**Background**

A builder of medium-voltage switchgear needs an indoor post support insulator. The post stands on the earthed frame of a cabinet and holds a live busbar at a fixed height above it. In a short circuit the bar pushes hard sideways. The cabinets stand in rooms with dust and some damp, and the posts are wiped only when the bar is dead.

**Goals**

- Bear 4 kN at the top face, sideways in any direction, without breaking.
- Serve at up to 12 kV, 50 Hz. Withstand 42 kV for one minute and a 75 kV impulse, with partial discharge of 10 pC at most at 13 kV. Tests follow IEC 60660.
- Keep at least 120 mm of air between bar and frame, and at least 216 mm of path over the surface (18 mm per kV), with the bar and frame covering the end faces.
- Weigh 1.3 kg at most, since fitters hold the post in place with one hand.
- Cost €9 at most ex works, without tooling.

**Constraints**

- The bar's underside lies 150 ±0.5 mm above the frame.
- The post must fit within a diameter of 90 mm.
- At the top, an M10 bolt on the axis holds the bar through an 11 or 13.5 mm hole, at 25 N·m. Two M6 screws, 36 mm apart, hold a bar clamp at 5 N·m.
- At the foot, an M16 bolt on the axis is tightened to 60 N·m. Two M8 screws, 46 mm apart, are tightened to 12 N·m. Both pairs lie in one plane through the axis.
- The switchgear builder supplies all bolts and washers.
- Service is indoors, from -5 to +40 °C, up to 1000 m altitude.
- Volume is 30,000 posts a year.

The designer's answer:

## What the bar and the voltage ask

The worst mechanical case is 4 kN sideways at the top face, 150 mm above the frame. That is 4 kN × 150 mm = 600 N·m at the foot. The bolts add their own pull. With a torque coefficient of 0.2, preload is torque / (0.2 × diameter): 12.5 kN for M10, 4.2 for M6, 18.8 for M16 and 7.5 for M8. Under a 13.5 mm hole the bar bears mostly on the insulator and not on the metal round the thread, so the M10 thread needs an anchor for its full preload. The other threads are sized the same way.

Electrically there are three paths to guard: through the solid, through the air and over the dirty surface.

## Choosing the post

| Choice | Option | Result |
|---|---|---|
| Body | Porcelain with cemented metal caps | Two 20 mm caps leave 110 mm of air out of 150; 120 is needed |
| | **Silica-filled epoxy cast round metal bushes** | Metal stays flush, so the full 150 mm of air remains |
| Shape | Plain Ø80 cylinder | 150 mm surface path and about 1.5 kg; fails both targets |
| | Three sheds out to Ø90 | Enough path, but the brittle rims stand outside the foot and get knocked |
| | **Seven short sheds on a slimmer core** | 242 mm path, about 1.15 kg, every shed inside the foot's diameter |
| Threads | Bushes glued into moulded holes | Air left in the glue line can discharge; 180,000 extra gluing jobs a year |
| | **Bushes cast in** | No glue line and no later fitting |
| Casting | Vacuum casting in open moulds | Each mould is tied up for hours; 125 posts a day would need dozens |
| | **Pressure gelation in a hot steel mould** | Gels in minutes, so a few cavities serve |

The price aim settles the last two choices.

## A core sized by its bushes and by bending

The M6 bushes set the core's upper end. They are Ø10 and stand 18 mm off the axis, so their outer edge is at 23 mm. A Ø55 core leaves about 4.5 mm of resin over this live metal.

Bending sets the lower end. The highest stress is in the lowest groove, about 106 mm below the load, where the core is just under Ø60: 4000 × 106 / (π × 59.9³ / 32) = 20 MPa. At Ø55 it would be 26 MPa. The groove roots are rounded to 2.5 mm. I estimate that the notch still raises the stress about 2.5 times, to 50 MPa. If the resin bears 75 MPa, the post breaks near 6 kN.

The foot is Ø80. If the post tips about its rim, the bolts must hold about 600 N·m / 40 mm = 15 kN, which is less than the M16 preload alone. A Ø90 foot would cut this to 13 kN but add about 0.1 kg of resin.

## Surface path from seven sheds

Without sheds, the profile from rim to rim measures about 163 mm. Each shed adds about 11 mm: two flanks of 8 mm and a 2.6 mm tip, less the core that it covers and the root rounding. Five sheds give 219 mm, which only just passes. Seven give 242 mm and a margin of a tenth.

The sheds stand 12.5 mm apart and grow from Ø72 at the top to Ø76.5 at the bottom. They stick out about 8 mm from the core, and their tips are rounded to 1 mm.

## Holding bolts in brittle resin

All six bushes are free-cutting brass. It turns fast, and it shrinks more like the resin than steel does as the casting cools.

- Threads are 1.5 diameters deep. The drilled hole runs three pitches further for the tap, and the buried end is closed to keep resin out.
- Round ring grooves hold against pull-out, and a knurl, which the model still shows plain, is to hold against tightening torque.
- The M10 bush is Ø14 at its mouth and Ø18 behind a buried shoulder. Where the bar bears on resin, that resin is clamped between bar and shoulder.
- Mean shear in the resin is preload over the straight part of the bush. For M16 it is 18.8 kN / (π × 25 × 33 mm) = 7.2 MPa. The others come to about 7 (M10), 6.5 (M6) and 8 MPa (M8).

## Keeping the field smooth

The M10 bush ends 42 mm below the top face and the M16 bush 38 mm above the foot, so 70 mm of solid resin stand between them. At the 75 kV impulse the mean field is 75 / 70 = 1.1 kV/mm, far below the roughly 18 kV/mm that such resin should bear. Sharp metal and voids are the greater danger. Buried ends are therefore rounded to 3.5 or 5 mm and groove lips to 1 mm. The grooves are open and round so that they fill without trapped air.

## Making 30,000 a year

| Piece | Count | Material | Process | What it asks of the shape |
|---|---|---|---|---|
| Body | 1 | Cast epoxy, silica-filled | Pressure gelation at 140 to 160 °C, then post-cure | Halves part in the plane of the bushes; shed flanks slope 15° and the collar's underside 5° for release |
| Top insert, M10 | 1 | Brass C360 | Turned from Ø18 bar, tumbled | Full diameter is the stock size |
| Top side insert, M6 | 2 | Brass C360 | Turned from Ø10 bar, tumbled | As above |
| Base insert, M16 | 1 | Brass C360 | Turned from Ø25 bar, tumbled | As above |
| Base side insert, M8 | 2 | Brass C360 | Turned from Ø12 bar, tumbled | As above |

Keeping the bar's own diameter saves a roughing cut, and one groove form (2 mm radius) serves all four sizes. No finished parts are bought, only brass bar and resin.

## From loose bushes to tested post

1. Tumble, blast, degrease and preheat the bushes.
2. Screw them onto pins in the mould's two end plates, mouths tight against the steel.
3. Close the mould and inject degassed resin through a gate 27.5 mm up the base.
4. Hold pressure until the resin gels, release the pins and open the mould.
5. Grind off the gate, which leaves a dish under 0.4 mm deep on the seam. Trim the flash, post-cure and cool slowly.
6. Gauge the height and threads, then test voltage and partial discharge.

## Check against the brief

| Target | Verdict |
|---|---|
| 4 kN sideways | To be tested; the estimate is a break near 6 kN |
| 42 kV, 75 kV impulse, 10 pC at 13 kV | To be tested to IEC 60660 |
| Air, 120 mm | Met: 150 mm |
| Surface path, 216 mm | Met: about 242 mm |
| Mass, 1.3 kg | Met: about 1.15 kg (0.52 litres of resin at 1.75 kg/l, plus 0.23 kg of brass) |
| Height, 150 ±0.5 mm | Nominal 150; tolerance to be tested on mould samples |
| Diameter, 90 mm | Met: 80.2 mm over the seam |
| Bolt pattern | Met: M10 with M6 at 36 mm; M16 with M8 at 46 mm |
| Bolt torques, 5 to 60 N·m | To be tested; mean shear in the resin at full preload is 6.5 to 8 MPa |
| Service, -5 to +40 °C, to 1000 m, dust and some damp | To be tested |
| 30,000 a year | To be tested: gelling time in the first mould |
| €9 | Not costed; served by cast-in bushes, fast gelation and stock-size brass, but resin, brass and moulding must be quoted before release |

Limits and open weak spots:

- The slim core suits 4 kN, not a 10 kN duty.
- At a friction of 0.2, the M10 bolt grips only 2.5 kN. In the worst fault an unclamped bar slides until its hole meets the bolt. The builder has yet to say whether this is allowed; if not, the bar needs a clamp that holds 4 kN.
- The M10 bush has a 2 mm wall at the mouth, with up to 12.5 kN / 75 mm² = 166 MPa in it. The brass must be ordered in a temper that bears this plus the twist of tightening, or the mouth must grow.
- A bolt that reaches the bottom of its hole presses on the bush's own closed end, so the joint stays loose at full torque. All of that torque also twists the bush and may crack the resin, so the builder must keep each bolt's reach within its thread: 15 mm (M10), 9 (M6), 24 (M16) and 12 (M8).
- At the foot, a Ø30 washer under the M16 touches the usual Ø16 washers under the M8 screws. The builder must be asked for Ø15 ones, which clear by only 0.5 mm. The M16 must be tightened first.
- Pull-out strength with a hot bar is untested. The test needs the bar's highest temperature from the builder.
- Blasting and degreasing have yet to be arranged. Tumbling does not replace them.

design.py (build123d, millimetres) builds the pieces and their assembly, and ends with product, the parts list, where each made piece names the folder of its shop programs. Its other words: bodies: what moves as one, the first standing still; joins: how the copies of a body hold; order: each copy with the way it comes from, and how far; stands: false if it is held, hung or bolted down; mounted: what a wall, door or bench holds; part_of: the larger machine; carries: the load of its use; yearly: how many are made in a year; spec: the ratings, loads, sizes and flows of such a product; tools: tool points with their payload.

FILE: design.py
"""Indoor 12 kV post insulator: a ribbed epoxy body cast round six threaded brass inserts."""
from math import isclose, radians, sin, tan
from typing import NamedTuple

from build123d import *


RATED_KV = 12

# Body
HEIGHT = 150
FOOT_D, SHOULDER_D, BASE_H = 80, 79.5, 39.5
COLLAR_D, COLLAR_H = 72.5, 11.5
CORE_D_LOW, CORE_D_HIGH = 60, 55
SHEDS, SHED_PITCH, FIRST_SHED_Z = 7, 12.5, 52
SHED_D_LOW, SHED_D_HIGH = 76.5, 72
FLANK = 15  # slope of the shed flanks and of the base's shoulder
COLLAR_DRAFT = 5  # underside of the collar
ROOT_R, SHOULDER_R, RIM_R = 2.5, 2, 0.5
TIP_R = 1  # shed tips are as thick as the thinnest wall that the resin fills
SEAM_W, SEAM_H = 0.3, 0.1  # the trace of the mould's parting, drawn as an even bead
GATE_Z, GATE_DEPTH, GATE_R = 27.5, 0.3, 100  # the shallow dish on the seam where the gate is ground off

# Inserts
THREAD_DEPTH = 1.5  # diameters
TAP_ROOM = 3  # pitches of drilled hole under the thread
DRILL_POINT = 140
MOUTH_CHAMFER = 0.2
GROOVE_D, GROOVE_EDGE_R = 4, 1  # open, round anchor grooves that the resin fills without voids
NECK = 4  # the plain length behind the mouth
TOP_SPACING = 36
BASE_SPACING = 46


class Insert(NamedTuple):
    """A blind, knurled bush with an ISO metric thread; its mouth is at z = 0 and its buried end below."""
    thread: float
    pitch: float
    mouth_d: float
    d: float  # the stock bar
    length: float
    end_r: float  # rounds the buried end against partial discharge
    grooves: tuple  # from the mouth to each ring groove that anchors it
    groove_depth: float

    @property
    def thread_depth(self):
        return THREAD_DEPTH * self.thread

    @property
    def drill_d(self):
        return self.thread - self.pitch

    @property
    def drill_depth(self):
        return self.thread_depth + TAP_ROOM * self.pitch

    @property
    def point_depth(self):
        return self.drill_depth + self.drill_d / 2 / tan(radians(DRILL_POINT / 2))


TOP = Insert(thread=10, pitch=1.5, mouth_d=14,  # M10 bolt through an 11 hole in the busbar, 25 Nm at most
             d=18, length=42, end_r=5, grooves=(24, 32), groove_depth=2)
TOP_SIDE = Insert(thread=6, pitch=1, mouth_d=10,  # M6 screws of the bar clamp, 5 Nm at most
                  d=10, length=24, end_r=3.5, grooves=(16,), groove_depth=1.5)
BASE = Insert(thread=16, pitch=2, mouth_d=25,  # M16 frame bolt, 60 Nm at most
              d=25, length=38, end_r=5, grooves=(21, 29), groove_depth=1.5)
BASE_SIDE = Insert(thread=8, pitch=1.25, mouth_d=12,  # M8 locating screws, 12 Nm at most
                   d=12, length=28, end_r=3.5, grooves=(20,), groove_depth=2)

MOUTH_DOWN = (180, 0, 0)
TOP_PLACE = Location((0, 0, HEIGHT))
TOP_SIDE_PLACES = [Location((side * TOP_SPACING / 2, 0, HEIGHT)) for side in (-1, 1)]
BASE_PLACE = Location((0, 0, 0), MOUTH_DOWN)
BASE_SIDE_PLACES = [Location((side * BASE_SPACING / 2, 0, 0), MOUTH_DOWN) for side in (-1, 1)]
INSERTS = {
    "Top insert": (TOP, [TOP_PLACE]),
    "Top side insert": (TOP_SIDE, TOP_SIDE_PLACES),
    "Base insert": (BASE, [BASE_PLACE]),
    "Base side insert": (BASE_SIDE, BASE_SIDE_PLACES),
}


def insert_blank(size):
    """The outside of an insert, which is also the room that it takes in the resin."""
    # The knurl, between the neck and the first groove, is drawn plain
    with BuildPart() as blank:
        with BuildSketch(Plane.XZ) as half:
            Rectangle(size.d / 2, size.length, align=(Align.MIN, Align.MAX))
            fillet(half.vertices().group_by(Axis.Y)[0].sort_by(Axis.X)[-1], size.end_r)
            with Locations([((size.d + GROOVE_D) / 2 - size.groove_depth, -z) for z in size.grooves]):
                Circle(GROOVE_D / 2, mode=Mode.SUBTRACT)
            # A narrower mouth leaves a buried shoulder
            if size.mouth_d < size.d:
                with Locations(((size.mouth_d + GROOVE_D) / 2, 0)):
                    SlotCenterToCenter(2 * NECK, GROOVE_D, rotation=90, mode=Mode.SUBTRACT)
            lips = half.vertices().group_by(Axis.X)[-1].filter_by_position(Axis.Y, -size.length, -NECK)
            fillet(lips.sort_by(Axis.Y)[1:], GROOVE_EDGE_R)
        revolve(axis=Axis.Z)
    return blank.part


def tapped_insert(size):
    with BuildPart() as insert:
        add(insert_blank(size))
        with BuildSketch(Plane.XZ):
            Polygon((0, 0), (0, -size.point_depth), (size.drill_d / 2, -size.drill_depth), (size.drill_d / 2, 0), align=None)
        revolve(axis=Axis.Z, mode=Mode.SUBTRACT)
        CounterSinkHole(size.thread / 2, size.thread / 2 + MOUTH_CHAMFER, size.thread_depth, counter_sink_angle=90)
    return insert.part


def make_top_insert():
    return tapped_insert(TOP)


def make_top_side_insert():
    return tapped_insert(TOP_SIDE)


def make_base_insert():
    return tapped_insert(BASE)


def make_base_side_insert():
    return tapped_insert(BASE_SIDE)


def corners(sketch, radius):
    """The corners of a half section that lie at this radius."""
    return sketch.vertices().filter_by(lambda v: isclose(v.X, radius))


def make_body():
    slope = tan(radians(FLANK))
    collar_z = HEIGHT - COLLAR_H
    core_low_z = BASE_H + (SHOULDER_D - CORE_D_LOW) / 2 * slope
    core_high_z = collar_z - (COLLAR_D - CORE_D_HIGH) / 2 * tan(radians(COLLAR_DRAFT))
    with BuildPart() as body:
        with BuildSketch(Plane.XZ) as half:
            # Base, tapered core and collar
            Polygon((0, 0), (FOOT_D / 2, 0), (SHOULDER_D / 2, BASE_H),
                    (CORE_D_LOW / 2, core_low_z), (CORE_D_HIGH / 2, core_high_z),
                    (COLLAR_D / 2, collar_z), (COLLAR_D / 2, HEIGHT), (0, HEIGHT), align=None)
            fillet(corners(half, SHOULDER_D / 2), SHOULDER_R)
            fillet(corners(half, FOOT_D / 2) + corners(half, COLLAR_D / 2), RIM_R)
            # Sheds: wedges with rounded tips, each a little smaller than the one below
            for i in range(SHEDS):
                shed_d = SHED_D_LOW + (SHED_D_HIGH - SHED_D_LOW) * i / (SHEDS - 1)
                apex = shed_d / 2 - TIP_R + TIP_R / sin(radians(FLANK))
                reach = apex - CORE_D_HIGH / 2
                with Locations((apex, FIRST_SHED_Z + i * SHED_PITCH)):
                    Polygon((0, 0), (-reach, reach * slope), (-reach, -reach * slope), align=None)
                fillet(corners(half, apex), TIP_R)
            fillet(half.vertices().filter_by_position(Axis.X, CORE_D_HIGH / 2, CORE_D_LOW / 2), ROOT_R)
        revolve(axis=Axis.Z)
        # Seam down both sides, in the plane of the inserts
        seam = extrude(Plane.XZ * Pos(SEAM_H, 0) * half.sketch_local, SEAM_W / 2, both=True, mode=Mode.PRIVATE)
        with PolarLocations(0, 2):
            add(seam)
        # Dressed gate on the base
        with Locations((GATE_DEPTH - SHOULDER_D / 2 - GATE_R, 0, GATE_Z)):
            Cylinder(GATE_R, FOOT_D, rotation=(90, 0, 0), mode=Mode.SUBTRACT)
        # Room for the cast-in inserts
        for size, places in INSERTS.values():
            room = insert_blank(size)
            with Locations(places):
                add(room, mode=Mode.SUBTRACT)
    return body.part


if __name__ == "__main__":
    assembly = Compound(children=[
        Location((0, 0, 0)) * make_body(),  # Body-1
        TOP_PLACE * make_top_insert(),  # Top insert-1
        *[place * make_top_side_insert() for place in TOP_SIDE_PLACES],  # Top side insert
        BASE_PLACE * make_base_insert(),  # Base insert-1
        *[place * make_base_side_insert() for place in BASE_SIDE_PLACES],  # Base side insert
    ])

LIVE = ["Top insert-1", "Top side insert-1", "Top side insert-2"]
EARTHED = ["Base insert-1", "Base side insert-1", "Base side insert-2"]

product = {
    "name": "Epoxy post support insulator, 12 kV",
    "yearly": 30000,
    "pieces": {
        "Body": {"folder": "body", "material": "cast epoxy", "finish": "#a82c27 plastic"},
        **{name: {"folder": name.lower().replace(" ", "_"), "material": "brass C360", "finish": "brass",
                  "threads": [{"male": False, "d": size.thread, "pitch": size.pitch,
                               "from": [0, 0, 0], "to": [0, 0, -size.thread_depth]}]}
           for name, (size, _) in INSERTS.items()},
    },
    "bodies": {"post": ["Body-1", *LIVE, *EARTHED]},
    "joins": [["Body-1", insert, "overmould"] for insert in LIVE + EARTHED],
    "order": [{"put": EARTHED + LIVE}, {"put": ["Body-1"], "from": [0, 1, 0], "travel": FOOT_D}],
    "part_of": "medium-voltage switchgear",
    "stands": False,
    "mounted": EARTHED,  # the bolts hold these, and the foot of the body also bears on the frame
    "carries": [{"on": LIVE, "newtons": 4000, "way": [0, 1, 0]}],  # the busbar's side force in a short circuit
    "spec": {
        "size": [FOOT_D, FOOT_D, HEIGHT], "grams": 1150,
        "volts": 1000 * RATED_KV, "hz": 50, "bil_kv": 75, "watts_lost": 0.01, "cooling": "AN", "ip": 0,
        "amps": 1250, "ka": 31.5,  # ratings of the busbar on top; the post itself conducts no current
        "mates": [["Top insert-1", "M10"], ["Top side insert-1", "M6"], ["Top side insert-2", "M6"],
                  ["Base insert-1", "M16"], ["Base side insert-1", "M8"], ["Base side insert-2", "M8"]],
        # The bolts belong to the switchgear, and the busbar comes off first
        "swap": {"pull": [0, 0, 1], "grip": "Body-1", "release": "bolts", "live": False, "tools": True},
    },
}
